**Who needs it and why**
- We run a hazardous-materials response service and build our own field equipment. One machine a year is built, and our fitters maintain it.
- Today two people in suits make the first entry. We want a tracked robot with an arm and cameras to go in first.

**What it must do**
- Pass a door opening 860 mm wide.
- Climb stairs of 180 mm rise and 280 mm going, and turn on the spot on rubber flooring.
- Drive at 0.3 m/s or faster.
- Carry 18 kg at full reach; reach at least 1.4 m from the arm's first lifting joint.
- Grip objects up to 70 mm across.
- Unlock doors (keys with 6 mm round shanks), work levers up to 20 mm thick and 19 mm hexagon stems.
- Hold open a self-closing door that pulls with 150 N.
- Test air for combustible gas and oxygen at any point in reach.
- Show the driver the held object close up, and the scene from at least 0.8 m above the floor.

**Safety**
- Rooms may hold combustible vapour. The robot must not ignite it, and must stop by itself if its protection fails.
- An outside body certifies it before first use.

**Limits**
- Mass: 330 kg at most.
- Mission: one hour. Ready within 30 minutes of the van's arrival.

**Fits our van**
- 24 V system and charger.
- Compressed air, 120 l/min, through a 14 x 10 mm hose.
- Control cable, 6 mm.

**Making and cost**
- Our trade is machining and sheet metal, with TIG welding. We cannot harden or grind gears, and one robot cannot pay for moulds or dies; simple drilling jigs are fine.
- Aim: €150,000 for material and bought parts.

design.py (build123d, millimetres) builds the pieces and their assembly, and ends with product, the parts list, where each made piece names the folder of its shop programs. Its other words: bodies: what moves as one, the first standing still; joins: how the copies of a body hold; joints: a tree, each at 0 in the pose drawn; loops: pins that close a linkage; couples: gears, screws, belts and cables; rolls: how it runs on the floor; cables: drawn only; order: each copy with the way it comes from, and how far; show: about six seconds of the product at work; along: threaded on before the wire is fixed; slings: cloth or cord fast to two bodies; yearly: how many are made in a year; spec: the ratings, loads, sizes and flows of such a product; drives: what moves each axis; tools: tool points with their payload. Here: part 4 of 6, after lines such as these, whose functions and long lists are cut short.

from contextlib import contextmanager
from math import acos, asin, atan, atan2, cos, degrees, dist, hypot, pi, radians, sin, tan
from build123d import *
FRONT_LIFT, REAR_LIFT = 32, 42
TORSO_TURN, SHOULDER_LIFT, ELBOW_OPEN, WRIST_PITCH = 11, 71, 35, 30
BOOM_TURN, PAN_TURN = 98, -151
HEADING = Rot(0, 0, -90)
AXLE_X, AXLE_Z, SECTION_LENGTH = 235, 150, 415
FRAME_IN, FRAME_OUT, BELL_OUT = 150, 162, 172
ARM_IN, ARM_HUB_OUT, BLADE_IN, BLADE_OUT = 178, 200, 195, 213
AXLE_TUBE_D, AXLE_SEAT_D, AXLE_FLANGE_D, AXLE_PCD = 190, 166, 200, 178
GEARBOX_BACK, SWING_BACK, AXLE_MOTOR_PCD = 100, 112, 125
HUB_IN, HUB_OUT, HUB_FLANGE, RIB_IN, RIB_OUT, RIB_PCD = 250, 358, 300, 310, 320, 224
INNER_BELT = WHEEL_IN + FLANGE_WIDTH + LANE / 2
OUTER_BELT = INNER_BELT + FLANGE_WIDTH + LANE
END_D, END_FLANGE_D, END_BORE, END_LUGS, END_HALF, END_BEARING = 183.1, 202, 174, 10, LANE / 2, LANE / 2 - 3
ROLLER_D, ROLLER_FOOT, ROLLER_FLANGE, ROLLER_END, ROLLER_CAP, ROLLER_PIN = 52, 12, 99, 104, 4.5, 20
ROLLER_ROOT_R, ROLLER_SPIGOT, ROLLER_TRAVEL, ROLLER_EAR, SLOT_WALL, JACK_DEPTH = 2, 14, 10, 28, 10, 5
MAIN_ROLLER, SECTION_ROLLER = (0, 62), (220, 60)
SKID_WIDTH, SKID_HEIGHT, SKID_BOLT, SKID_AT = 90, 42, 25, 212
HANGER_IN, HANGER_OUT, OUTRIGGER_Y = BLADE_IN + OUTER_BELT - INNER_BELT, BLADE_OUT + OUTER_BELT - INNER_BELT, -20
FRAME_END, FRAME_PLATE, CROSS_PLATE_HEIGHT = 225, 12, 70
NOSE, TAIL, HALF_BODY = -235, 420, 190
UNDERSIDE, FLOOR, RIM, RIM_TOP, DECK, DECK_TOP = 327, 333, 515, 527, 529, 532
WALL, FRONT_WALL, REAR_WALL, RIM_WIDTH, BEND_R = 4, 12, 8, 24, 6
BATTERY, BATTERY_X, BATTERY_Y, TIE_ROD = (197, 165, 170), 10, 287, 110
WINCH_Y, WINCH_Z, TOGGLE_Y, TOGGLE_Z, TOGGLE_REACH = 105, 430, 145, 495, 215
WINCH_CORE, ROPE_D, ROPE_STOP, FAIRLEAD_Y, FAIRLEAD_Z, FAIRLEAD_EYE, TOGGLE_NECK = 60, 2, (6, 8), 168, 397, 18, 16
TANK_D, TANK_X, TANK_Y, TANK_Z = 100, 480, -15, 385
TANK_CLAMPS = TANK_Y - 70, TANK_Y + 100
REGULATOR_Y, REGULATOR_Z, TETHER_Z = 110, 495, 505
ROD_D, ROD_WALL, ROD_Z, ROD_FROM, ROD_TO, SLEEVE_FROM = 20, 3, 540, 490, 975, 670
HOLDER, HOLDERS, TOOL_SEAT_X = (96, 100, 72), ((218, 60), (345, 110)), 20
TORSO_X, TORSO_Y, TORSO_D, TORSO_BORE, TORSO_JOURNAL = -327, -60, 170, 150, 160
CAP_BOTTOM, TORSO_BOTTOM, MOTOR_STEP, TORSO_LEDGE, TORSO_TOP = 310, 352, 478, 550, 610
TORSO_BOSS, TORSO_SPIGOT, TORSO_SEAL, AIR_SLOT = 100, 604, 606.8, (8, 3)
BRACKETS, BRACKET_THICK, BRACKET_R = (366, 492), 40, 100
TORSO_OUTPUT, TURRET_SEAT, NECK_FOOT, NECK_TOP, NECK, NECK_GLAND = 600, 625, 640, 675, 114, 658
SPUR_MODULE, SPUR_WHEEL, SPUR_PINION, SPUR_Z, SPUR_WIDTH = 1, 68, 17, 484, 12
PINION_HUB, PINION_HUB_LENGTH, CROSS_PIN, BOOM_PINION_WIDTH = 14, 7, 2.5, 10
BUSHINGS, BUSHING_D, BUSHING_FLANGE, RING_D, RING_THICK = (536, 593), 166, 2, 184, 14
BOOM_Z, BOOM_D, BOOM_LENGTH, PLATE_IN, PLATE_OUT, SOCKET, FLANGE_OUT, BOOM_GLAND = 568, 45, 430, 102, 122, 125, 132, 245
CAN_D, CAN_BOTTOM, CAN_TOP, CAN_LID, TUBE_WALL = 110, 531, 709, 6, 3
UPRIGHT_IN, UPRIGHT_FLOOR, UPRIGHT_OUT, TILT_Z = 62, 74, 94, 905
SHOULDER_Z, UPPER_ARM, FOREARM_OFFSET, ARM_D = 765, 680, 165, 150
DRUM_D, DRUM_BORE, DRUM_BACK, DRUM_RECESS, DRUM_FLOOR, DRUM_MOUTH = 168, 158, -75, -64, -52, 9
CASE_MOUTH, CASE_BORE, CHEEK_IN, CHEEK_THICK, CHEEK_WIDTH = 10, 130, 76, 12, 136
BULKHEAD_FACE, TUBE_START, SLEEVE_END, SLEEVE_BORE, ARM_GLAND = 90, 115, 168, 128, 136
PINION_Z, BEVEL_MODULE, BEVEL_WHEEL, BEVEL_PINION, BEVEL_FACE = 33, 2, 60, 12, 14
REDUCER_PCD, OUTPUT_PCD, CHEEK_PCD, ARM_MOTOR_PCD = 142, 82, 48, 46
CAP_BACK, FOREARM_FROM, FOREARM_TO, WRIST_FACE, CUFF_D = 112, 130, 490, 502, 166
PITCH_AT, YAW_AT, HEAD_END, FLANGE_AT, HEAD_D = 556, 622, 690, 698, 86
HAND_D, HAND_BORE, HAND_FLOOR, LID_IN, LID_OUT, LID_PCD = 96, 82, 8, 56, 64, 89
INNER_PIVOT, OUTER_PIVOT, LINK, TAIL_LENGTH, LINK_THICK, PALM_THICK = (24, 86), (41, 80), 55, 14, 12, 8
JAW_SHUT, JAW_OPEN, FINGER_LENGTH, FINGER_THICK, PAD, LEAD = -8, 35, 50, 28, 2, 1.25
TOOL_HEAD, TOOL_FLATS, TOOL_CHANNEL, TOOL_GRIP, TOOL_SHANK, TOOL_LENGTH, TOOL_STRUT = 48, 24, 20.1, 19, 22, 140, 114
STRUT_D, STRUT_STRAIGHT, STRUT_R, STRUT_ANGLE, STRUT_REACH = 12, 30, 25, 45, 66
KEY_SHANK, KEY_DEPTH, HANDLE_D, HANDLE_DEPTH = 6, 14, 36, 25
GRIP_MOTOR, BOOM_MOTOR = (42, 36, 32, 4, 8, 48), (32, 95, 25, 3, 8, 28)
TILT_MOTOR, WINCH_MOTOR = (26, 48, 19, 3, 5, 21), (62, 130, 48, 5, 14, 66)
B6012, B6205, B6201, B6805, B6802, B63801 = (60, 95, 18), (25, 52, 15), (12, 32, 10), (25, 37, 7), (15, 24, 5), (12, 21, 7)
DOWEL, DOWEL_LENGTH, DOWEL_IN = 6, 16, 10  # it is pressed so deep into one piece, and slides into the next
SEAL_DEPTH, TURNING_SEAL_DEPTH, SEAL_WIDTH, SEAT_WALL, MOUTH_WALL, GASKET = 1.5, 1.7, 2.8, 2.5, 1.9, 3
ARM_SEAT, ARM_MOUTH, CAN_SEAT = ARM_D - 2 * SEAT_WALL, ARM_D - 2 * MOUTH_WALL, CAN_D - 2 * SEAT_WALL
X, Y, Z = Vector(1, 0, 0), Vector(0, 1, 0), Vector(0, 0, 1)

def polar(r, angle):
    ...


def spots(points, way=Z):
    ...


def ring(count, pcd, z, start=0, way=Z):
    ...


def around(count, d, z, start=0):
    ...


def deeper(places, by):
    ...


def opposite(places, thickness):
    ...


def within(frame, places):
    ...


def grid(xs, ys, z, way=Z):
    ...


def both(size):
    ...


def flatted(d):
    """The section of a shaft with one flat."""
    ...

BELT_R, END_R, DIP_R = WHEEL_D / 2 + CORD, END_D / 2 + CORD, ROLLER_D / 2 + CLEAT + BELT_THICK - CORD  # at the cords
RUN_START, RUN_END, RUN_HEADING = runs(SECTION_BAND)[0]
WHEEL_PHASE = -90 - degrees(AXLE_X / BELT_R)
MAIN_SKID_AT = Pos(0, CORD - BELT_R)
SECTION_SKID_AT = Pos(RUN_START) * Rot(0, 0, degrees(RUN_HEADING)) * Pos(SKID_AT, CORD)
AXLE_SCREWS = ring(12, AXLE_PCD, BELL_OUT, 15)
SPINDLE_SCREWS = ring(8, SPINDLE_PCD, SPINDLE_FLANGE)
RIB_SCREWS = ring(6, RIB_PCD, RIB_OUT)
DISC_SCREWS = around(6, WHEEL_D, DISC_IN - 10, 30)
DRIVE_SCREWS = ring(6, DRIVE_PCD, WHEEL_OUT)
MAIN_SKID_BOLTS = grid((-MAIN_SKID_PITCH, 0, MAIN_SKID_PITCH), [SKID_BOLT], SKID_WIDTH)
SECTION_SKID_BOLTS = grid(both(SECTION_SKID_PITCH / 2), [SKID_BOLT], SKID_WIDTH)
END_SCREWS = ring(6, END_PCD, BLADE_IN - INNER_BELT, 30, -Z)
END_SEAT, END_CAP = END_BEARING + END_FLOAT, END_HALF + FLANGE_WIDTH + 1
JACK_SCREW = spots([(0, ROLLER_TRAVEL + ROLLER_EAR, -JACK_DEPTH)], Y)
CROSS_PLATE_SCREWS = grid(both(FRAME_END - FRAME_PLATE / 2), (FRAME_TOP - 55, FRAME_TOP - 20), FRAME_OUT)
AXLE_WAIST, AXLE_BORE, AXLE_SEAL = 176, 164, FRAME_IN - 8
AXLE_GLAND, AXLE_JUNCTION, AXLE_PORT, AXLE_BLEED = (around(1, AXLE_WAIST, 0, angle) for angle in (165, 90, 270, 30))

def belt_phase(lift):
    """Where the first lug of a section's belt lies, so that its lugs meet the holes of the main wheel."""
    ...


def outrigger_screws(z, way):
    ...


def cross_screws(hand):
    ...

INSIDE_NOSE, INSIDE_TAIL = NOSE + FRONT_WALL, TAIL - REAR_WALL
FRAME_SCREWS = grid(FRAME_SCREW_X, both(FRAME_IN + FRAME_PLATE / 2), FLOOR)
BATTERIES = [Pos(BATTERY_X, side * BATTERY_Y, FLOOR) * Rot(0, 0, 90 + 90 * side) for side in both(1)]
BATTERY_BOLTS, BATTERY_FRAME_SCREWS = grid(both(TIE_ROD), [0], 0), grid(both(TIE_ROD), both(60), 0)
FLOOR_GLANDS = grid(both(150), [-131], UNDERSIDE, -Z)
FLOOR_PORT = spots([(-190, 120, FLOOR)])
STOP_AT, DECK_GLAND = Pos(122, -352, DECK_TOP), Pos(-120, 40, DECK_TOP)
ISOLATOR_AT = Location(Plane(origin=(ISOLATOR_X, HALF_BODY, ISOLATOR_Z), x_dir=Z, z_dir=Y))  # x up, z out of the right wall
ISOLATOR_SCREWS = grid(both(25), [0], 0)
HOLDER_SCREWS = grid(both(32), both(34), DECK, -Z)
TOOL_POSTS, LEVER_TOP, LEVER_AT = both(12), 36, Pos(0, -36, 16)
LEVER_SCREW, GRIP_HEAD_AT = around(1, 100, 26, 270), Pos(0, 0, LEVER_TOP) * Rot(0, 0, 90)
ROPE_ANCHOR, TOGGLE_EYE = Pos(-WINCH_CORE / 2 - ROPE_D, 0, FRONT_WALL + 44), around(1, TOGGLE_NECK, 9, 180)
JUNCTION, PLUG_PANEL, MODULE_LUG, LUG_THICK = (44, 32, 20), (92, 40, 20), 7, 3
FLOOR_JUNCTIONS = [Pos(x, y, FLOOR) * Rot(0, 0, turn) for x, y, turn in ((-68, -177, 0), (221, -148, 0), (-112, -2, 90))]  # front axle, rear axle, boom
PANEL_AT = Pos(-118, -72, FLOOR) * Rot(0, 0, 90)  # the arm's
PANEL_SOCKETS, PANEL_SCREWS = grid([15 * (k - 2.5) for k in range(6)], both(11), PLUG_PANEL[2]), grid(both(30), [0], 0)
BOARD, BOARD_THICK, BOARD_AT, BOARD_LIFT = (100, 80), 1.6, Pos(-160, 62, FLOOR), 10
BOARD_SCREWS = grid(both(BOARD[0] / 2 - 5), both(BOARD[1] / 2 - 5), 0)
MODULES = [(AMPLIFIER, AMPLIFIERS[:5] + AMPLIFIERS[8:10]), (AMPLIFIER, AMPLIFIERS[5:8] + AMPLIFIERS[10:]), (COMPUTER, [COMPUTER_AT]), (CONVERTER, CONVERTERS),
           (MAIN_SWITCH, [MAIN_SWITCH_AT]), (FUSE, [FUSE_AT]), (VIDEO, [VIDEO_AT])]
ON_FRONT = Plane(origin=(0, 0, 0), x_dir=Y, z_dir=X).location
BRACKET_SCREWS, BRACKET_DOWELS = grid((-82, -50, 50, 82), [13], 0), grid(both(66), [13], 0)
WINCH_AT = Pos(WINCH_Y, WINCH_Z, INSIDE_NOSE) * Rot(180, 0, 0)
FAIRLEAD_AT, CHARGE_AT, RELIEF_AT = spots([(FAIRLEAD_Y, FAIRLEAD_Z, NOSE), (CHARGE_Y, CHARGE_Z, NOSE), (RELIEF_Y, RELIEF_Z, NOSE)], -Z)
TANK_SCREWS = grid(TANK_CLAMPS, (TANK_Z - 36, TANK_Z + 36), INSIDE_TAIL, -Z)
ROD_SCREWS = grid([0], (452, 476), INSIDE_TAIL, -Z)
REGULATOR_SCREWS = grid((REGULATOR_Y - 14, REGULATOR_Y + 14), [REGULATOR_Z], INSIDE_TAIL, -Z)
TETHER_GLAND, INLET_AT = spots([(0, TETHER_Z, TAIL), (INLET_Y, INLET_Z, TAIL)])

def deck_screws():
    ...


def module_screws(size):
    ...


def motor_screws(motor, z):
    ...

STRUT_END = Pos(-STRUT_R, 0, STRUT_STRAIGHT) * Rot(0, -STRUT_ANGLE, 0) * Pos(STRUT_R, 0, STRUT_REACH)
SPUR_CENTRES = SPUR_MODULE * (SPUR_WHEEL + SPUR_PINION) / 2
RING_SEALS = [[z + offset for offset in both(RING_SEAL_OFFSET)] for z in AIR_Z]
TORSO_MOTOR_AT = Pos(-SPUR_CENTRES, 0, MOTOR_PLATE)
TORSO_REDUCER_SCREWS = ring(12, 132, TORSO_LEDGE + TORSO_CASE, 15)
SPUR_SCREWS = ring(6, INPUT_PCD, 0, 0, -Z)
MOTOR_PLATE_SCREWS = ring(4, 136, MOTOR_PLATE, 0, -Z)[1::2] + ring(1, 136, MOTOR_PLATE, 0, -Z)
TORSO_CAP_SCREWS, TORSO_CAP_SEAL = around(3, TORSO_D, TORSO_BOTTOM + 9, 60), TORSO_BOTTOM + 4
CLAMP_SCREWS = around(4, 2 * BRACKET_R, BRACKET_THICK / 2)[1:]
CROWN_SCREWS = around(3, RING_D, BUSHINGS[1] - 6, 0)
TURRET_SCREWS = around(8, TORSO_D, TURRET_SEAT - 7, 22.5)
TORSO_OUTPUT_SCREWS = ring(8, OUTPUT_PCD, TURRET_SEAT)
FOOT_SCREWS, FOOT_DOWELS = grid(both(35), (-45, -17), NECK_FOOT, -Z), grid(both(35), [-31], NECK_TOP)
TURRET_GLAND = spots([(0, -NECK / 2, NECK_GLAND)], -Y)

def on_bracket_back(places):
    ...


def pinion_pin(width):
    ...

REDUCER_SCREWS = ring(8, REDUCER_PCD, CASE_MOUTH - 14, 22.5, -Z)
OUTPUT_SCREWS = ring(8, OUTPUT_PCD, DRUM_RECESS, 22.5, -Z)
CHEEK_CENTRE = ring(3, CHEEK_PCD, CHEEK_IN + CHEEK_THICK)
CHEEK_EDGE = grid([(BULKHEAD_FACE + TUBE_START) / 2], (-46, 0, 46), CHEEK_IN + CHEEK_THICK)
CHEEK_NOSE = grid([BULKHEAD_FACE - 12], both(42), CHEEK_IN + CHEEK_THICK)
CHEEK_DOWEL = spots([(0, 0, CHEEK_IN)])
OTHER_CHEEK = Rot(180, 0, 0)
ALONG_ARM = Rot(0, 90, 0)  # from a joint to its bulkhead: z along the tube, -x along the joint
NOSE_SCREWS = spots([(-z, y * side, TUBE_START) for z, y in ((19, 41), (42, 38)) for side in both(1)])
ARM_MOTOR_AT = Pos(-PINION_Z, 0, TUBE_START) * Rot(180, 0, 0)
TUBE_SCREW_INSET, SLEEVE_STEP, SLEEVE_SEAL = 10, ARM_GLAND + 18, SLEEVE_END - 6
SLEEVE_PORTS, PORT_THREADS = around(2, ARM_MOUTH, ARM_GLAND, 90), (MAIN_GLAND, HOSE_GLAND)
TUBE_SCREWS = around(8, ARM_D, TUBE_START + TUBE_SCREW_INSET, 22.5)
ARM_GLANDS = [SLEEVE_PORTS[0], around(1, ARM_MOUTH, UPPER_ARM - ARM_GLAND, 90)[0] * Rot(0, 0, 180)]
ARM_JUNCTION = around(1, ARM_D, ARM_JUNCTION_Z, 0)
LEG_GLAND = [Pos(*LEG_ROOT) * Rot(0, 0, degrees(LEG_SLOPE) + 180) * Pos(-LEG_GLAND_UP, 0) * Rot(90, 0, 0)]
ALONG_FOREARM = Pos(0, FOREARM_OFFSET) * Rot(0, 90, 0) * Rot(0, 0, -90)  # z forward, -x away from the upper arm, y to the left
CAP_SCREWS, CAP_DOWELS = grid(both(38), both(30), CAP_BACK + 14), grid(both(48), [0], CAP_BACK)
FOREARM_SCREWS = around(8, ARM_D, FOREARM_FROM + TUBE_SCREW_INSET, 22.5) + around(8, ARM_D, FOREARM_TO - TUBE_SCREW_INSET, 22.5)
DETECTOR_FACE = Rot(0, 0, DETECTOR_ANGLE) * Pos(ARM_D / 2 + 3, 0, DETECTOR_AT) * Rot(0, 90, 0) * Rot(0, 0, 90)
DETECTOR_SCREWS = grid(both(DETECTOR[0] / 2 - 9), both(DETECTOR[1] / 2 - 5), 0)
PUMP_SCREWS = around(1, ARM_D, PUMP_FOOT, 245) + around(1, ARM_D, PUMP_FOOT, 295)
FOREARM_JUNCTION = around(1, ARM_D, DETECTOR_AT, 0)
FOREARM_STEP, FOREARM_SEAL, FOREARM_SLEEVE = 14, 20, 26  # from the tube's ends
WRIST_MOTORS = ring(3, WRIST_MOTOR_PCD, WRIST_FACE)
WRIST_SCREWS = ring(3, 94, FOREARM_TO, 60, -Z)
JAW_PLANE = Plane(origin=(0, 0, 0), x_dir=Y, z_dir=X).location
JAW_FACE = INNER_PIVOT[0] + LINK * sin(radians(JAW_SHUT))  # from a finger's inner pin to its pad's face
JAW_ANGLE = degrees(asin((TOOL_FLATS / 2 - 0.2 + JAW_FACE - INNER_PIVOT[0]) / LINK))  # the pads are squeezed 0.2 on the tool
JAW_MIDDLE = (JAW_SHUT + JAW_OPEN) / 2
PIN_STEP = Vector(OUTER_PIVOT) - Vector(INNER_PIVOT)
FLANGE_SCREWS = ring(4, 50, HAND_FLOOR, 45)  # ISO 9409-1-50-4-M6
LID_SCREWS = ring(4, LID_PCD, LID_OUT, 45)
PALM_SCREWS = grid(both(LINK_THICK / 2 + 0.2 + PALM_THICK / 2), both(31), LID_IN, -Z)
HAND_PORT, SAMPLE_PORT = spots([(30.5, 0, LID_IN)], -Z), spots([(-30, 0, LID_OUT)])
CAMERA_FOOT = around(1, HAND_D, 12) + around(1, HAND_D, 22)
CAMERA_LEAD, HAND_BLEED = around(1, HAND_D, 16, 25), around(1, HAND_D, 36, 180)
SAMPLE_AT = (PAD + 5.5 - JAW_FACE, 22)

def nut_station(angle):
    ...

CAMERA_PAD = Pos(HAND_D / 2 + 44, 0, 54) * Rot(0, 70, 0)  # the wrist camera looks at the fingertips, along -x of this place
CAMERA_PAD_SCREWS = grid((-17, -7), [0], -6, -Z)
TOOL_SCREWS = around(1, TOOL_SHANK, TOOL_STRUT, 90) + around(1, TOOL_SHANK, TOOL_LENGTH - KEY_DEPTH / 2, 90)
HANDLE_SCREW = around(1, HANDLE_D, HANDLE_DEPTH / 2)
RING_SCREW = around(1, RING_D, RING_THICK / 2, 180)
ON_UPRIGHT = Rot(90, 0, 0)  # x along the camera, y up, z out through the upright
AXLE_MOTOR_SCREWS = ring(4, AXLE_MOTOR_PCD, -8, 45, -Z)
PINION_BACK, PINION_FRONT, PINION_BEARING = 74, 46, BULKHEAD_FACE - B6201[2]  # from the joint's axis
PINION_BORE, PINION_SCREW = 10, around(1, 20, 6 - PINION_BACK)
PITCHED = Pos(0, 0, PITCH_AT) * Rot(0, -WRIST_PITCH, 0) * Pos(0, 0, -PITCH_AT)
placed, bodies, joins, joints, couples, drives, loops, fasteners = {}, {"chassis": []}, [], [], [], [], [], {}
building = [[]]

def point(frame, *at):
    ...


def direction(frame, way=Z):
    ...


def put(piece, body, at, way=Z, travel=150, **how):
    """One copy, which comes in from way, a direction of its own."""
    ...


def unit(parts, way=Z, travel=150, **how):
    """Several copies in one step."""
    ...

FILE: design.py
def each(piece, body, frame, places, way=Z, travel=60):
    """Copies at places on a frame: one step for those that come from one side."""
    sides = {}
    for at in within(frame, places):
        sides.setdefault(tuple(round(v, 3) for v in direction(at, way)), []).append((piece, body, at))
    return [name for parts in sides.values() for name in unit(parts, way, travel)]


def screws(kind, m, length, body, frame, places, clear=5):
    piece = f"{kind} M{m}x{length}"
    fasteners[piece] = kind, m, length
    return each(piece, body, frame, places, travel=length + clear)


def set_screws(m, length, body, frame, places, wall):
    """Their tips stand so deep under the places."""
    return screws("Set screw", m, length, body, frame, deeper(places, wall - length), max(wall - length, 0) + 5)


@contextmanager
def group(name, frame, way=Z, travel=200):
    """What is built aside, and then brought in as one."""
    building.append([])
    yield
    steps = building.pop()
    building[-1] += [{"group": name, "steps": steps}, {"put": ["@" + name], "from": direction(frame, way), "travel": travel}]


def join(one, other, how):
    joins.append([one, other, how])


def sealed(plugs, piece):
    """They draw up against nothing: thread sealant holds them and keeps the air in, and a key frees them again"""
    joins.extend([plug, piece, "glue"] for plug in plugs)


def hinge(name, on, frame, axis=Z, at=(0, 0, 0), span=None, moves=None, **more):
    joints.append({"name": name, "type": "hinge", "on": on, "moves": moves or name, "at": point(HEADING * frame, *at), "axis": direction(frame, axis),
                   **({"range": list(span)} if span else {}), **more})


def couple(follows, drive, between, **how):
    couples.append({"follows": follows, "drive": drive, "between": list(between), **how})


def drive(joint, by, rated, peak, speed, **more):
    drives.append({"joint": joint, "by": list(by[:2]), "rated": rated, "peak": peak, "speed": speed, "brake": True, **more})


def bearing(number, inner_body, outer_body, at, way=Z, travel=40):
    return unit([(f"Bearing {number} inner ring", inner_body, at), (f"Bearing {number} outer ring", outer_body, at)], way, travel)


def o_ring(seat, body, at):
    """Stretched into its groove, for a bore of the diameter seat."""
    return put(f"O-ring {seat - 2 * SEAL_DEPTH:g}", body, at, in_place="opened")


def servo(kind, rotor, body, turning, at, spin=0):
    """A brushless motor with its brake and encoder."""
    return unit([(f"{kind} motor", body, at), (rotor, turning, at * Rot(0, 0, spin)), (f"{kind} brake", body, at), (f"{kind} encoder", body, at)], -Z, 90)


def gear_motor(kind, body, turning, at, spin=0):
    return unit([(f"{kind} motor", body, at), (f"{kind} motor shaft", turning, at * Rot(0, 0, spin))], -Z, 90)


def cross_pin(pinion, body, at, width):
    join(put("Cross pin", body, at * deeper(pinion_pin(width), PINION_HUB)[0], travel=20), pinion, "press")


def dowels(piece, body, frame, places, depth=DOWEL_IN):
    for dowel in each("Dowel", body, frame, deeper(places, depth), travel=20):
        join(dowel, piece, "press")


def hung_junction(body, frame, places, wall, length):
    put("Tube junction", body, frame * opposite(places, wall + 0.09)[0], -X, 300)
    screws("Button screw", 4, length, body, frame, places)


FLIP = Rot(0, 180, 0)
MIDDLE = Pos(0, 0, AXLE_Z) * Rot(90, 0, 0)  # x rearward, y up, z to the left
TURN_ROUND = Rot(0, 0, 180)
AXLES = {"rear": MIDDLE * Pos(AXLE_X, 0), "front": TURN_ROUND * MIDDLE * Pos(AXLE_X, 0)}  # z toward the track motor
LIFTS, DRIVEN_SIDE, IDLE_SIDE = {"rear": REAR_LIFT, "front": FRONT_LIFT}, {"rear": "left", "front": "right"}, {"rear": "right", "front": "left"}
SWING_RANGE = 75  # the controller keeps the front section lower while the camera boom stands over its tracks
drums = {}


def frame_and_tubes():
    put("Frame plate", "chassis", MIDDLE)
    for end, axle in AXLES.items():
        with group(f"{end} axle tube", MIDDLE, -Z, 100):
            put("Axle tube", "chassis", axle)
            hung_junction("chassis", axle, AXLE_JUNCTION, 6, 12)
            each("Pressure transducer", "chassis", axle, opposite(AXLE_PORT, 6.4), travel=20)
            each("Hose gland", "chassis", axle, AXLE_GLAND)
            each("Bleed valve", "chassis", axle, AXLE_BLEED, travel=20)
        put("Cross plate", "chassis", axle * Pos(FRAME_END - FRAME_PLATE - AXLE_X, 0) * Rot(0, 90, 0), Y, 100)
    put("Frame plate", "chassis", MIDDLE * FLIP)
    for side in MIDDLE, MIDDLE * FLIP:
        screws("Cap screw", 6, 25, "chassis", side, CROSS_PLATE_SCREWS)
        put("Outrigger", "chassis", side)
        screws("Cap screw", 8, 30, "chassis", side, outrigger_screws(FRAME_IN, -Z))
        put("Hanger", "chassis", side)
        screws("Cap screw", 8, 35, "chassis", side, outrigger_screws(HANGER_OUT, Z))


def wheel_set(name, on, side, phase, driven):
    """Hub, drum and disc on a spindle."""
    turned = side * Rot(0, 0, phase)
    with group(f"{name} hub", side, travel=230):
        hub = put("Wheel hub", name, turned)
        join(bearing(6012, on, name, side * Pos(0, 0, HUB_IN), -Z)[1], hub, "press")
        put("Bearing spacer", on, side, travel=100)
        join(bearing(6012, on, name, side * Pos(0, 0, HUB_OUT - B6012[2]))[1], hub, "press")
    put("Lock nut", on, side * Pos(0, 0, HUB_OUT), travel=30)
    drums[name] = put("Wheel drum", name, turned, travel=260)
    screws("Cap screw", 8, 20, name, turned, RIB_SCREWS)
    if driven:
        put("Half shaft", name, turned, travel=330)
        with group(f"{name} disc", side, travel=60):
            put("Drive disc", name, turned)
            put("Drive hub", name, turned, -Z)
            screws("Sunk screw", 8, 20, name, turned, DRIVE_SCREWS)
    else:
        put("Plain disc", name, turned, travel=60)
    screws("Sunk screw", 6, 16, name, turned, DISC_SCREWS)


def roller(name, on, at):
    with group(name, at):
        put("Roller axle", on, at)
        with group(f"{name} with bushes", at):
            body = put("Roller", name, at)
            for z, way in (ROLLER_FOOT + ROLLER_ROOT_R + 0.3, -Z), (ROLLER_END - 20.3, Z):
                join(put("Roller bush", name, at * Pos(0, 0, z), way, 30), body, "press")
        put("Roller cap", on, at)
        screws("Sunk screw", 6, 16, on, at, [Pos(0, 0, ROLLER_END + ROLLER_CAP)])
    hinge(name, on, at, at=(0, 0, ROLLER_END / 2))

def roller_bolt(body, at):
    """The jack screw sets the belt's tension and takes its pull; the bolt, of class 10.9, holds the roller's foot flat."""
    back = spots([(0, 0, -SLOT_WALL)], -Z)
    each("Thick washer", body, at, back)
    screws("Hex bolt", 10, 20, body, at, deeper(back, -4), 30)
    set_screws(6, 30, body, at, JACK_SCREW, ROLLER_TRAVEL + ROLLER_EAR - ROLLER_SPIGOT / 2)


def track_belt(piece, body, at):
    return put(piece, body, at, in_place="wound")


def skid_on(piece, body, at, bolts):
    put(piece, body, at)
    each("Skid sleeve", body, at, deeper(bolts, SKID_WIDTH), travel=SKID_WIDTH + 10)
    each("Large washer", body, at, bolts)
    screws("Hex bolt", 10, 110, body, at, deeper(bolts, -2.5))


def end_wheel(name, on, at, phase):
    turned = at * Rot(0, 0, phase)
    put("End axle", on, at, travel=20)
    screws("Sunk screw", 8, 30, on, at, END_SCREWS)
    with group(name, at):
        drum = put("End drum", name, turned)
        for face in turned, turned * FLIP:
            wheel = put("End disc", name, face, travel=40)
            join(wheel, drum, "press")
            join(bearing(6205, on, name, face * Pos(0, 0, END_BEARING - B6205[2]))[1], wheel, "press")
    put("End cap", on, at, travel=20)
    screws("Sunk screw", 10, 30, on, at, [Pos(0, 0, END_CAP)])
    hinge(name, on, at)
    return drum


def axle_unit(end):
    """The two drives in one axle tube, the track section that they carry, and its wheels."""
    axle, lift, section_body = AXLES[end], LIFTS[end], f"{end} section"
    track, idler, rotor, swing_rotor = f"{DRIVEN_SIDE[end]} track", f"{IDLE_SIDE[end]} idle wheel", f"{DRIVEN_SIDE[end]} track rotor", f"{end} swing rotor"
    raised = axle * Rot(0, 0, lift)
    hinge(section_body, "chassis", axle, span=(-SWING_RANGE - lift, SWING_RANGE - lift))
    hinge(track, "chassis", axle, at=(0, 0, RIB_IN))
    hinge(idler, section_body, axle, at=(0, 0, -RIB_IN))

    with group(f"{end} track drive", axle, travel=200):
        _, output, sleeve = unit([("Track gearbox", "chassis", axle), ("Track gearbox output", track, axle * Rot(0, 0, WHEEL_PHASE)),
                                  ("Track gearbox input", rotor, axle * Pos(0, 0, GEARBOX_BACK))])
        motor = servo("Axle", "Axle rotor", "chassis", rotor, axle * Pos(0, 0, GEARBOX_BACK))
        screws("Cap screw", 8, 20, "chassis", axle * Pos(0, 0, GEARBOX_BACK), AXLE_MOTOR_SCREWS)
        put("Track bell", "chassis", axle, travel=80)
        o_ring(AXLE_SEAT_D, "chassis", axle * Pos(0, 0, AXLE_SEAL))
        put("Spindle", "chassis", axle, travel=40)
        screws("Cap screw", 10, 40, "chassis", axle, SPINDLE_SCREWS)
    screws("Sunk screw", 6, 35, "chassis", axle, AXLE_SCREWS)
    hinge(rotor, "chassis", axle, at=(0, 0, GEARBOX_BACK))
    couple(rotor, track, (sleeve, output), ratio=100, unit=True)
    drive(track, motor, 180, 360, 155)

    far = axle * FLIP
    with group(f"{end} swing drive", far, travel=200):
        _, output, sleeve = unit([("Swing reducer", "chassis", far), ("Swing reducer output", section_body, raised * FLIP),
                                  ("Swing reducer input", swing_rotor, far * Pos(0, 0, SWING_BACK))])
        motor = servo("Axle", "Axle rotor", "chassis", swing_rotor, far * Pos(0, 0, SWING_BACK))
        screws("Cap screw", 8, 20, "chassis", far * Pos(0, 0, SWING_BACK), AXLE_MOTOR_SCREWS)
        o_ring(AXLE_SEAT_D, "chassis", far * Pos(0, 0, AXLE_SEAL))
    screws("Sunk screw", 6, 35, "chassis", far, AXLE_SCREWS)
    hinge(swing_rotor, "chassis", axle, at=(0, 0, -SWING_BACK))
    couple(swing_rotor, section_body, (sleeve, output), ratio=-1000, unit=True)
    drive(section_body, motor, 780, 1900, 10)

    put("Driven arm", section_body, raised * FLIP, travel=60)
    put("Spindle", section_body, raised * FLIP, travel=40)
    screws("Cap screw", 10, 50, section_body, raised * FLIP, SPINDLE_SCREWS)
    put("Cross member", section_body, raised, X)
    with group(f"{end} riding arm", raised, travel=260):
        join(put("Riding arm", section_body, raised), put("Arm bush", section_body, raised, -Z, 40), "press")

    first = belt_phase(lift)
    end_phase = degrees(RUN_HEADING + (first - (RUN_END - RUN_START).length) / END_R) - 90
    for hand, face, wheel, side in (1, Pos(), track, DRIVEN_SIDE[end]), (-1, FLIP, idler, IDLE_SIDE[end]):
        screws("Sunk screw", 10, 55, section_body, raised * face, cross_screws(hand))
        wheel_set(wheel, "chassis" if hand > 0 else section_body, axle * face, hand * WHEEL_PHASE, hand > 0)
        skid_on("Section skid", section_body, raised * SECTION_SKID_AT * face * Pos(0, 0, BLADE_OUT), SECTION_SKID_BOLTS)
        at = raised * Pos(*SECTION_ROLLER) * face * Pos(0, 0, BLADE_OUT)
        roller(f"{side} {end} roller", section_body, at)
        roller_bolt(section_body, at)
        tip = f"{side} {end} end wheel"
        drum = end_wheel(tip, section_body, raised * Pos(SECTION_LENGTH, 0) * face * Pos(0, 0, INNER_BELT), hand * end_phase)
        belt = track_belt(f"{end.capitalize()} belt", section_body, raised * Pos(0, 0, hand * INNER_BELT))
        couple(tip, wheel, (drum, drums[wheel]), belt=belt)


def main_tracks():
    for side, face in ("left", MIDDLE), ("right", MIDDLE * FLIP):
        skid_on("Main skid", "chassis", face * MAIN_SKID_AT * Pos(0, 0, HANGER_OUT), MAIN_SKID_BOLTS)
        at = face * Pos(*MAIN_ROLLER, HANGER_OUT)
        roller(f"{side} middle roller", "chassis", at)
        roller_bolt("chassis", at)
        belt = track_belt("Main belt", "chassis", face * Pos(0, 0, OUTER_BELT))
        couple(f"{side} idle wheel", f"{side} track", (drums[f"{side} idle wheel"], drums[f"{side} track"]), belt=belt)


WINCH = ON_FRONT * WINCH_AT
TOGGLE_HOLDER = ON_FRONT * Pos(TOGGLE_Y, TOGGLE_Z, NOSE) * FLIP
TOGGLE = TOGGLE_HOLDER * Pos(0, 9, TOGGLE_REACH) * Rot(-90, 0, 0)
ROD = ON_FRONT * Pos(0, ROD_Z)


def chassis_box():
    here = Pos()
    with group("chassis box", here):  # TIG welded
        floor = put("Floor", "chassis", here)
        for at in BATTERIES:
            put("Battery frame", "chassis", at)
            screws("Button screw", 4, 12, "chassis", at, deeper(BATTERY_FRAME_SCREWS, -6))
        sides = [put(wall, "chassis", here) for wall in ("Left wall", "Right wall")]
        ends = [put(wall, "chassis", ON_FRONT, Y, 200) for wall in ("Front wall", "Rear wall")]
        rim = put("Rim", "chassis", here)
        joins.extend([wall, plate, "weld"] for wall in sides + ends for plate in (floor, rim))
        joins.extend([side, end, "weld"] for side in sides for end in ends)
        each("Hose gland", "chassis", here, FLOOR_GLANDS)
    screws("Cap screw", 6, 20, "chassis", here, FRAME_SCREWS)


def chassis_fittings():
    here = Pos()
    put("Isolator", "chassis", ISOLATOR_AT, path=[point(HEADING, *move) for move in ((0, -60, 0), (25, 0, 0), (0, 0, 120))])
    screws("Button screw", 4, 12, "chassis", ISOLATOR_AT, ISOLATOR_SCREWS)
    put("Charge socket", "chassis", ON_FRONT * CHARGE_AT, travel=35)
    put("Relief valve", "chassis", ON_FRONT * RELIEF_AT, travel=20)
    put("Fairlead", "chassis", ON_FRONT * FAIRLEAD_AT, travel=20)
    each("Pressure transducer", "chassis", here, FLOOR_PORT, travel=220)
    each("Board spacer", "chassis", BOARD_AT, BOARD_SCREWS, travel=220)
    put("Interlock board", "chassis", BOARD_AT * Pos(0, 0, BOARD_LIFT), travel=220)
    screws("Cap screw", 3, 16, "chassis", BOARD_AT, deeper(BOARD_SCREWS, -BOARD_LIFT - BOARD_THICK))
    put("Toggle holder", "chassis", TOGGLE_HOLDER, travel=40)
    screws("Cap screw", 8, 25, "chassis", ON_FRONT, [Pos(TOGGLE_Y, TOGGLE_Z, INSIDE_NOSE)], 20)
    join(put("Toggle", "chassis", TOGGLE), "Toggle holder-1", "rests")
    put("Rope stop", "chassis", TOGGLE * opposite(TOGGLE_EYE, TOGGLE_NECK - ROPE_STOP[1])[0], travel=20)
    motor = gear_motor("Winch", "chassis", "winch", WINCH)
    screws("Sunk screw", 5, 20, "chassis", WINCH, motor_screws(WINCH_MOTOR, FRONT_WALL))
    drum = put("Winch drum", "winch", WINCH, travel=70)
    screws("Set screw", 6, 10, "winch", WINCH, around(1, 0.8 * WINCH_MOTOR[4] + 20, FRONT_WALL + 50))
    join(put("Winch line", "winch", WINCH, in_place="wound"), drum, "linked")
    hinge("winch", "chassis", WINCH)
    drive("winch", motor, 12, 25, 150)

    with group("air tank", ON_FRONT):
        tank = put("Air tank", "chassis", Pos(TANK_X, TANK_Y, TANK_Z) * Rot(-90, 0, 0))
        for y, way in zip(TANK_CLAMPS, (-X, X)):
            join(put("Tank clamp", "chassis", ON_FRONT * Pos(y, TANK_Z, TANK_X), way), tank, "clamp")
    put("Regulator", "chassis", ON_FRONT * Pos(REGULATOR_Y, REGULATOR_Z, TAIL))
    screws("Cap screw", 6, 16, "chassis", ON_FRONT, TANK_SCREWS + REGULATOR_SCREWS, 20)
    put("Gland M12", "chassis", ON_FRONT * TETHER_GLAND, travel=60)
    put("Air inlet", "chassis", ON_FRONT * INLET_AT, travel=60)
    put("Rod bracket", "chassis", ON_FRONT)
    screws("Cap screw", 8, 25, "chassis", ON_FRONT, ROD_SCREWS, 20)
    put("Tether rod", "chassis", ROD, travel=60)
    screws("Set screw", 6, 8, "chassis", ROD, around(1, ROD_D + 16, ROD_FROM + 18, 90))
    put("Rod sleeve", "chassis", ROD, travel=350)
    screws("Set screw", 6, 8, "chassis", ROD, around(1, ROD_D + 16, SLEEVE_FROM + 50, 270))
    put("Tether grip", "chassis", ROD * Pos(0, 0, ROD_TO), travel=20)

    for piece, (size, places) in zip(("Amplifier", "Small amplifier", "Computer", "Converter", "Main switch", "Main fuse", "Video switch"), MODULES):
        each(piece, "chassis", here, places, travel=220)
        screws("Cap screw", 4, 8, "chassis", here, [place * screw for place in places for screw in module_screws(size)])
    each("Junction block", "chassis", here, FLOOR_JUNCTIONS, travel=220)
    put("Plug panel", "chassis", PANEL_AT, travel=220)
    screws("Cap screw", 4, 25, "chassis", here, deeper(FLOOR_JUNCTIONS, -JUNCTION[2]) + within(PANEL_AT, deeper(PANEL_SCREWS, -PLUG_PANEL[2])))
    for at in BATTERIES:
        put("Battery", "chassis", at, travel=220)
        put("Battery bar", "chassis", at * Pos(0, 0, BATTERY[2]))
        each("Battery bolt", "chassis", at, deeper(BATTERY_BOLTS, -BATTERY[2] - 4), travel=200)


def deck():
    here = Pos()
    put("Deck gasket", "chassis", here, travel=4)
    each("Deck spacer", "chassis", here, deeper(deck_screws(), DECK_TOP - RIM_TOP), travel=5)
    with group("deck", here, travel=30):
        put("Deck", "chassis", here)
        for x, y in HOLDERS:
            put("Tool holder", "chassis", Pos(x, y, DECK_TOP))
            screws("Button screw", 5, 12, "chassis", Pos(x, y), HOLDER_SCREWS)
        put("Stop button", "chassis", STOP_AT)
        put("Gland M16", "chassis", DECK_GLAND)
        each("Thin nut M16", "chassis", here, opposite([STOP_AT, DECK_GLAND], DECK_TOP - DECK), travel=30)
    screws("Button screw", 4, 12, "chassis", here, deck_screws())
    first, second = (Pos(x + TOOL_SEAT_X, y, DECK_TOP + HOLDER[2]) for x, y in HOLDERS)
    with group("socket tool", here):
        join(put("Socket tool", "chassis", first), "Tool holder-1", "rests")
        each("Tool post", "chassis", first, grid(TOOL_POSTS, [0], 5))
        put("Tool grip", "chassis", first * Pos(0, 0, 45))
        screws("Sunk screw", 6, 60, "chassis", first, grid(TOOL_POSTS, [0], 51))
    with group("lever tool", here):
        join(put("Lever tool", "chassis", second), "Tool holder-2", "rests")
        put("Grip head", "chassis", second * GRIP_HEAD_AT)
        screws("Sunk screw", 6, 30, "chassis", second * GRIP_HEAD_AT, grid(TOOL_POSTS, [0], TOOL_GRIP))
        put("Strut", "chassis", second * LEVER_AT * Rot(0, 0, 50))
        set_screws(6, 8, "chassis", second, LEVER_SCREW, LEVER_AT.position.Y - STRUT_D / 2 - LEVER_SCREW[0].position.Y)


TORSO = Pos(TORSO_X, TORSO_Y)
TURRET = TORSO * Rot(0, 0, TORSO_TURN)
BOOM = TORSO * Rot(0, 0, 180 + BOOM_TURN)
# The controller stops the elbow 50 degrees short of full stretch, which spares the shoulder, and the tilt while the lens is still 0.8 m up
TORSO_RANGE, SHOULDER_RANGE, ELBOW_RANGE, WRIST_RANGE, BOOM_RANGE, PAN_RANGE, TILT_RANGE = 175, 190, 119.5, 90, 100, 170, (-55, 80)


def torso_column():
    """Both brackets are screwed to the housing first, and the three go to the front wall as one, on two dowels."""
    motor_at = TORSO * TORSO_MOTOR_AT
    with group("torso", TORSO, -X, 60):
        put("Torso housing", "chassis", TORSO)
        for z, way in zip(BRACKETS, (-Z, Z)):
            bracket = put("Torso bracket", "chassis", TORSO * Pos(0, 0, z), way)
            screws("Sunk screw", 8, 25, "chassis", TORSO * Pos(0, 0, z), CLAMP_SCREWS)
            if z == BRACKETS[0]:
                dowels(bracket, "chassis", TORSO * Pos(0, 0, z), on_bracket_back(BRACKET_DOWELS))
        with group("torso reducer", TORSO):
            _, output, sleeve = unit([("Torso reducer", "chassis", TORSO), ("Torso reducer output", "torso", TURRET), ("Torso reducer input", "torso input", TORSO)])
            wheel = put("Torso wheel", "torso input", TORSO * Pos(0, 0, SPUR_Z), -Z, 30)
            screws("Button screw", 3, 10, "torso input", TORSO * Pos(0, 0, SPUR_Z), SPUR_SCREWS)
        screws("Cap screw", 5, 50, "chassis", TORSO, TORSO_REDUCER_SCREWS)
        with group("torso motor", TORSO, -Z):
            join(put("Motor plate", "chassis", TORSO), put("Guide tube", "chassis", TORSO, travel=20), "press")
            motor = servo("Arm", "Torso rotor", "chassis", "torso rotor", motor_at)
            screws("Sunk screw", 5, 20, "chassis", motor_at, ring(4, ARM_MOTOR_PCD, 10, 45))
            pinion_at = TORSO * Pos(-SPUR_CENTRES, 0, SPUR_Z) * Rot(0, 0, 180)
            pinion = put("Torso pinion", "torso rotor", pinion_at, travel=30)
            cross_pin(pinion, "torso rotor", pinion_at, SPUR_WIDTH)
        screws("Cap screw", 6, 20, "chassis", TORSO, MOTOR_PLATE_SCREWS)
    for z in BRACKETS:
        screws("Cap screw", 8, 25, "chassis", ON_FRONT * Pos(TORSO_Y, z, INSIDE_NOSE), BRACKET_SCREWS, 20)
    with group("torso cap", TORSO, -Z, 45):
        put("Torso cap", "chassis", TORSO)
        o_ring(TORSO_BORE, "chassis", TORSO * Pos(0, 0, TORSO_CAP_SEAL))
    screws("Sunk screw", 4, 16, "chassis", TORSO, TORSO_CAP_SCREWS)
    hinge("torso", "chassis", TORSO, at=(0, 0, TORSO_OUTPUT), span=(-TORSO_RANGE - TORSO_TURN, TORSO_RANGE - TORSO_TURN))
    hinge("torso input", "chassis", TORSO, at=(0, 0, TORSO_LEDGE))
    hinge("torso rotor", "chassis", motor_at)
    couple("torso input", "torso", (sleeve, output), ratio=-160, unit=True)
    couple("torso rotor", "torso input", (pinion, wheel), ratio=-SPUR_WHEEL / SPUR_PINION)
    drive("torso", motor, 170, 370, 20)


def torso_head():
    for level, z, seals in zip(("lower", "upper"), BUSHINGS, RING_SEALS):
        for seal in seals:
            put("O-ring 156", "chassis", TORSO * Pos(0, 0, seal), in_place="opened")
        with group(f"{level} boom ring", TORSO, travel=100):
            ring_at = BOOM * Pos(0, 0, z + BUSHING_FLANGE)
            join(put("Ring bushing", "boom", BOOM * Pos(0, 0, z)), boom_ring := put("Boom ring", "boom", ring_at), "press")
            sealed(set_screws(4, 10, "boom", ring_at, RING_SCREW, 10.7), boom_ring)
        if level == "lower":
            put("Toothed ring", "chassis", TORSO, travel=60)
            screws("Sunk screw", 4, 20, "chassis", TORSO, CROWN_SCREWS)
    with group("torso plate", TURRET):
        put("Torso plate", "torso", TURRET)
        o_ring(ARM_SEAT, "torso", TURRET * Pos(0, 0, TORSO_SEAL))  # the arm's size, stretched a little further
    screws("Sunk screw", 8, 40, "torso", TURRET, TORSO_OUTPUT_SCREWS)
    with group("turret", TURRET):
        dowels(put("Turret", "torso", TURRET), "torso", TURRET, FOOT_DOWELS)
        put("Shoulder drum", "torso", TURRET * Pos(0, 0, SHOULDER_Z) * Rot(-90, 0, 0), -Y)
        screws("Cap screw", 8, 45, "torso", TURRET, FOOT_SCREWS)
        each("Hose gland", "torso", TURRET, TURRET_GLAND)
    screws("Sunk screw", 5, 20, "torso", TURRET, TURRET_SCREWS)


UPPER = TURRET * Pos(0, 0, SHOULDER_Z) * Rot(0, -SHOULDER_LIFT, 0)
SHOULDER = UPPER * Rot(-90, 0, 0)
UPPER_TUBE = SHOULDER * ALONG_ARM
ELBOW = SHOULDER * Pos(UPPER_ARM, 0) * Rot(0, 0, 180)
BRACKET = ELBOW * Rot(0, 0, ELBOW_OPEN)
FOREARM = BRACKET * ALONG_FOREARM
HAND = FOREARM * PITCHED * Pos(0, 0, FLANGE_AT)
JAWS = HAND * JAW_PLANE


def cheek(piece, at):
    """Its dowel centres it on the bevel case or the trunnion."""
    dowels(put(piece, "shoulder", at), "shoulder", at, opposite(CHEEK_DOWEL, 0), CHEEK_THICK)


def pitch_drive(name, joint, output_body, output_at, spare_port, speed):
    """Bulkhead, motor, bevel pair and reducer, as they go into one end of the upper arm."""
    along, rotor, wave = joint * ALONG_ARM, f"{name} rotor", f"{name} input"
    motor_at, apex = along * ARM_MOTOR_AT, joint * Pos(0, 0, PINION_Z)
    bulkhead = put("Bulkhead", "shoulder", along)
    o_ring(ARM_SEAT, "shoulder", along * Pos(0, 0, SLEEVE_SEAL))
    sealed(each(f"Blanking plug M{PORT_THREADS[spare_port]}", "shoulder", along, deeper([SLEEVE_PORTS[spare_port]], 1.5), travel=15), bulkhead)
    motor = servo("Arm", "Pitch rotor", "shoulder", rotor, motor_at)
    screws("Sunk screw", 5, 35, "shoulder", motor_at, ring(4, ARM_MOTOR_PCD, TUBE_START - BULKHEAD_FACE, 45))
    inner, outer = bearing(6201, rotor, "shoulder", motor_at * Pos(0, 0, TUBE_START - PINION_BEARING - B6201[2]), travel=60)
    pinion = put("Bevel pinion", rotor, motor_at * Pos(0, 0, TUBE_START), travel=40)
    set_screws(4, 5, rotor, motor_at * Pos(0, 0, TUBE_START), PINION_SCREW, PINION_SCREW[0].position.X - flatted(PINION_BORE).bounding_box().max.X)
    case = put("Bevel case", "shoulder", joint, -X, 60)
    screws("Cap screw", 6, 35, "shoulder", along, NOSE_SCREWS)
    with group(f"{name} reducer", joint, -Z, 60):
        _, output, shaft = unit([("Pitch reducer", "shoulder", joint), ("Pitch reducer output", output_body, output_at), ("Pitch reducer input", wave, joint)])
        wheel = put("Bevel wheel", wave, apex, travel=30)
        put("Washer M8", wave, apex * Pos(0, 0, -3))
        screws("Button screw", 8, 12, wave, apex, [Pos(0, 0, -1.4)])
    screws("Cap screw", 6, 25, "shoulder", joint, REDUCER_SCREWS)
    with group(f"{name} drive cheek", joint, travel=30):
        cheek("Drive cheek", joint)
    screws("Sunk screw", 6, 22, "shoulder", joint, CHEEK_CENTRE + CHEEK_EDGE + CHEEK_NOSE)
    joins.extend([[inner, motor[1], "press"], [outer, case, "press"]])  # the inner ring is pressed on against an anvil pin in the encoder's bore
    hinge(wave, "shoulder", joint)
    hinge(rotor, "shoulder", motor_at)
    couple(wave, name, (shaft, output), ratio=-160, unit=True)
    couple(rotor, wave, (pinion, wheel), ratio=-BEVEL_WHEEL / BEVEL_PINION)
    drive(name, motor, 580, 840, speed)


def close_pitch_joint(name, joint, drum, output_body, output_at):
    screws("Cap screw", 8, 25, output_body, output_at, OUTPUT_SCREWS)
    join(bearing(6805, "shoulder", output_body, joint * Pos(0, 0, DRUM_RECESS), -Z)[1], drum, "press")
    side = joint * OTHER_CHEEK
    with group(f"{name} cheek", side, travel=40):
        cheek("Cheek", side)
        put("Trunnion", "shoulder", side, -Z)
        screws("Sunk screw", 6, 22, "shoulder", side, CHEEK_CENTRE)
    screws("Sunk screw", 6, 22, "shoulder", side, CHEEK_EDGE)


def upper_arm():
    hinge("shoulder", "torso", SHOULDER, -Z, span=(-SHOULDER_LIFT, SHOULDER_RANGE - SHOULDER_LIFT))
    hinge("elbow", "shoulder", ELBOW, span=(-ELBOW_OPEN, ELBOW_RANGE - ELBOW_OPEN))
    drum_at = placed["Shoulder drum"][0]
    ends = ("shoulder", SHOULDER, "torso", drum_at, 1, 15), ("elbow", ELBOW, "elbow", BRACKET, 0, 20)
    with group("upper arm", SHOULDER, travel=180):
        put("Upper arm tube", "shoulder", UPPER_TUBE)
        hung_junction("shoulder", UPPER_TUBE, ARM_JUNCTION, TUBE_WALL, 10)
        for (name, joint, body, at, port, speed), fitting, gland in zip(ends, ("Hose gland", "Hose elbow"), ARM_GLANDS):
            with group(f"{name} drive", joint, -X, 180):
                pitch_drive(name, joint, body, at, port, speed)
                put(fitting, "shoulder", UPPER_TUBE * gland, travel=60)
            screws("Button screw", 5, 10, "shoulder", joint * ALONG_ARM, TUBE_SCREWS)
    close_pitch_joint("shoulder", SHOULDER, "Shoulder drum-1", "torso", drum_at)
    bracket = put("Elbow bracket", "elbow", BRACKET, -Z)
    close_pitch_joint("elbow", ELBOW, bracket, "elbow", BRACKET)
    each("Hose elbow", "elbow", BRACKET, LEG_GLAND)
    dowels(bracket, "elbow", FOREARM, CAP_DOWELS)


def forearm():
    put("Forearm cap", "elbow", FOREARM)
    o_ring(ARM_SEAT, "elbow", FOREARM * Pos(0, 0, FOREARM_FROM + FOREARM_SEAL))
    screws("Cap screw", 8, 30, "elbow", FOREARM, CAP_SCREWS)
    face = FOREARM * DETECTOR_FACE
    with group("forearm tube", FOREARM):
        join(put("Forearm tube", "elbow", FOREARM), put("Detector frame", "elbow", face), "weld")
        put("Sample pump", "elbow", FOREARM, travel=260)
        screws("Button screw", 4, 10, "elbow", FOREARM, PUMP_SCREWS)
        hung_junction("elbow", FOREARM, FOREARM_JUNCTION, TUBE_WALL, 10)
        with group("detector", face):
            join(put("Gas detector", "elbow", face), put("Sensor sleeve", "elbow", face * Pos(0, 25), -Z, 20), "press")  # rubber that is stretched on
        screws("Button screw", 3, 10, "elbow", face, deeper(DETECTOR_SCREWS, -3))
    screws("Button screw", 5, 10, "elbow", FOREARM, FOREARM_SCREWS[:8])

    axes, bent = ("wrist pitch", "wrist yaw", "wrist roll"), FOREARM * PITCHED
    hinge(axes[0], "elbow", FOREARM, -Y, (0, 0, PITCH_AT), (-WRIST_RANGE - WRIST_PITCH, WRIST_RANGE - WRIST_PITCH))
    hinge(axes[1], axes[0], bent, X, (0, 0, YAW_AT), both(WRIST_RANGE))
    hinge(axes[2], axes[1], bent, Z, (0, 0, HEAD_END), both(180))
    with group("wrist", FOREARM, travel=180):
        put("Wrist plate", "elbow", FOREARM)
        o_ring(ARM_SEAT, "elbow", FOREARM * Pos(0, 0, FOREARM_TO - FOREARM_SEAL))
        parts = unit([("Wrist base", "elbow", FOREARM), *((piece, axis, bent) for piece, axis in zip(("Wrist link", "Wrist head", "Wrist flange"), axes)),
                      *(("Wrist motor", "elbow", at) for at in within(FOREARM, WRIST_MOTORS))], travel=150)
        screws("Cap screw", 8, 25, "elbow", FOREARM, WRIST_SCREWS)
    screws("Button screw", 5, 10, "elbow", FOREARM, FOREARM_SCREWS[8:])
    for k, (rated, speed) in enumerate(((70, 30), (70, 30), (24, 45))):  # its three motors work through shafts and gears inside the unit
        drive(axes[k], parts[k:], rated, 1.5 * rated, speed)
    bellows, cuff = unit([("Bellows", axes[1], FOREARM), ("Bellows cuff", "elbow", FOREARM)], in_place="opened")  # it is drawn over the wrist's head, and bends with it
    join(put("Rear band clamp", "elbow", FOREARM, in_place="opened"), cuff, "clamp")
    join(put("Front band clamp", axes[1], bent, in_place="opened"), bellows, "clamp")

def gripper():
    hand, top = "wrist roll", LINK_THICK / 2 + 0.2 + PALM_THICK / 2
    put("Gripper housing", hand, HAND)
    screws("Sunk screw", 6, 14, hand, HAND, FLANGE_SCREWS)
    each("Bleed valve", hand, HAND, HAND_BLEED, travel=20)
    motor_at, nut_at = HAND * Pos(0, 0, LID_IN), JAWS * Pos(0, nut_station(JAW_ANGLE))
    span = [nut_station(angle) - nut_station(JAW_ANGLE) for angle in (JAW_SHUT, JAW_OPEN)]
    hinge("grip", hand, motor_at, span=[-360 / LEAD * mm for mm in span[::-1]])
    joints.append({"name": "drive nut", "type": "slide", "on": hand, "moves": "drive nut", "at": point(HEADING * nut_at), "axis": direction(HAND), "range": span})
    with group("jaws", HAND, travel=60):
        put("Gripper lid", hand, HAND)
        each("Pressure transducer", hand, HAND, HAND_PORT)
        each("Bulkhead fitting", hand, HAND, SAMPLE_PORT)
        motor = gear_motor("Gripper", hand, "grip", motor_at)
        screws("Sunk screw", 4, 16, hand, HAND, motor_screws(GRIP_MOTOR, LID_OUT))
        nut = put("Drive nut", "drive nut", nut_at, Y, 40)
        palms = [put("Palm", hand, JAWS * Pos(0, 0, z), Y, 60) for z in both(top)]
        screws("Cap screw", 4, 16, hand, HAND, PALM_SCREWS)
        for side, face, piece in ("left", JAWS, "Sampling finger"), ("right", JAWS * FLIP, "Finger"):
            crank, outer, finger_body = f"{side} crank", f"{side} outer link", f"{side} finger"
            for body, bar, pivot in (crank, "Crank link", INNER_PIVOT), (outer, "Outer link", OUTER_PIVOT):
                at = face * Pos(*pivot) * Rot(0, 0, -JAW_ANGLE)
                put(bar, body, at, Vector(*polar(1, JAW_ANGLE)), 50)
                pin = put("Link pin", hand, at * Pos(0, 0, -FINGER_THICK / 2), travel=35)
                joins.extend([pin, palm, "press"] for palm in palms)
                hinge(body, hand, at, span=(JAW_ANGLE - JAW_OPEN, JAW_ANGLE - JAW_SHUT))
            at = face * Pos(*INNER_PIVOT) * Pos(*polar(LINK, 90 - JAW_ANGLE))
            with group(finger_body, at, Y, 40):
                body = put(piece, finger_body, at)
                join(put("Finger pad", finger_body, at * Pos(PAD - JAW_FACE, 0) * Rot(0, -90, 0), travel=10), body, "glue")
                if side == "left":
                    each("Hose fitting", finger_body, at, spots([(*SAMPLE_AT, -FINGER_THICK / 2)], -Z))
            for pin_at in at, at * Pos(PIN_STEP):
                join(put("Link pin", finger_body, pin_at * Pos(0, 0, -FINGER_THICK / 2), travel=35), body, "press")
            hinge(finger_body, crank, at, span=(JAW_SHUT - JAW_ANGLE, JAW_OPEN - JAW_ANGLE))
            loops.append({"between": [outer, finger_body], "at": point(HEADING * at, *PIN_STEP), "axis": direction(at)})
            ball = face * Pos(*INNER_PIVOT) * Pos(*polar(TAIL_LENGTH, 180 + JAW_MIDDLE - JAW_ANGLE))
            loops.append({"type": "slot", "between": ["drive nut", crank], "at": point(HEADING * ball), "axis": direction(ball), "along": direction(ball, X)})
    screws("Cap screw", 3, 16, hand, HAND, LID_SCREWS)
    couple("drive nut", "grip", (nut, motor[1]), ratio=-LEAD / 360)
    drive("grip", motor, 1.1, 1.3, 920, brake=False)  # the lead screw is greased over its dry film, and locks itself

    with group("wrist camera", HAND, X, 40):
        put("Camera bracket", hand, HAND)
        put("Wrist camera", hand, HAND * CAMERA_PAD)
        screws("Button screw", 3, 12, hand, HAND * CAMERA_PAD, CAMERA_PAD_SCREWS)
    screws("Button screw", 4, 12, hand, HAND, deeper(CAMERA_FOOT, -5))

    strut_at = KEY_TOOL * Pos(1 - TOOL_SHANK / 2, 0, TOOL_STRUT) * Rot(0, 90, 0) * Rot(0, 0, 180)
    handle_at = strut_at * STRUT_END * Pos(0, 0, -HANDLE_DEPTH)
    with group("key tool", HAND, travel=60):
        put("Key tool", "key tool", KEY_TOOL)
        put("Strut", "key tool", strut_at, travel=30)
        put("Tool handle", "key tool", handle_at, travel=30)
        put("Door key", "key tool", KEY_TOOL * Pos(0, 0, TOOL_LENGTH), travel=20)
        for screw, held in zip(TOOL_SCREWS, (STRUT_D, KEY_SHANK)):
            set_screws(5, 5, "key tool", KEY_TOOL, [screw], (TOOL_SHANK - held) / 2)
        set_screws(6, 8, "key tool", handle_at, HANDLE_SCREW, (HANDLE_D - STRUT_D) / 2)
    # Both pads squeeze the tool, which is free only when the jaws open
    joints.append({"name": "key tool", "type": "slide", "on": "left finger", "moves": "key tool", "at": point(HEADING * KEY_TOOL), "axis": direction(HAND), "range": [0, 60], "loose": True})


KEY_TOOL = HAND * Pos(0, 0, INNER_PIVOT[1] + LINK * cos(radians(JAW_ANGLE)) + FINGER_LENGTH - TOOL_GRIP)
CAN = BOOM * Pos(BOOM_LENGTH, 0)
SUPPORT = CAN * Rot(0, 0, PAN_TURN)
UPRIGHT = SUPPORT * ON_UPRIGHT
CAMERA = UPRIGHT * Pos(0, TILT_Z)
BOOM_TUBE = BOOM * Pos(0, 0, BOOM_Z) * Rot(0, 90, 0)
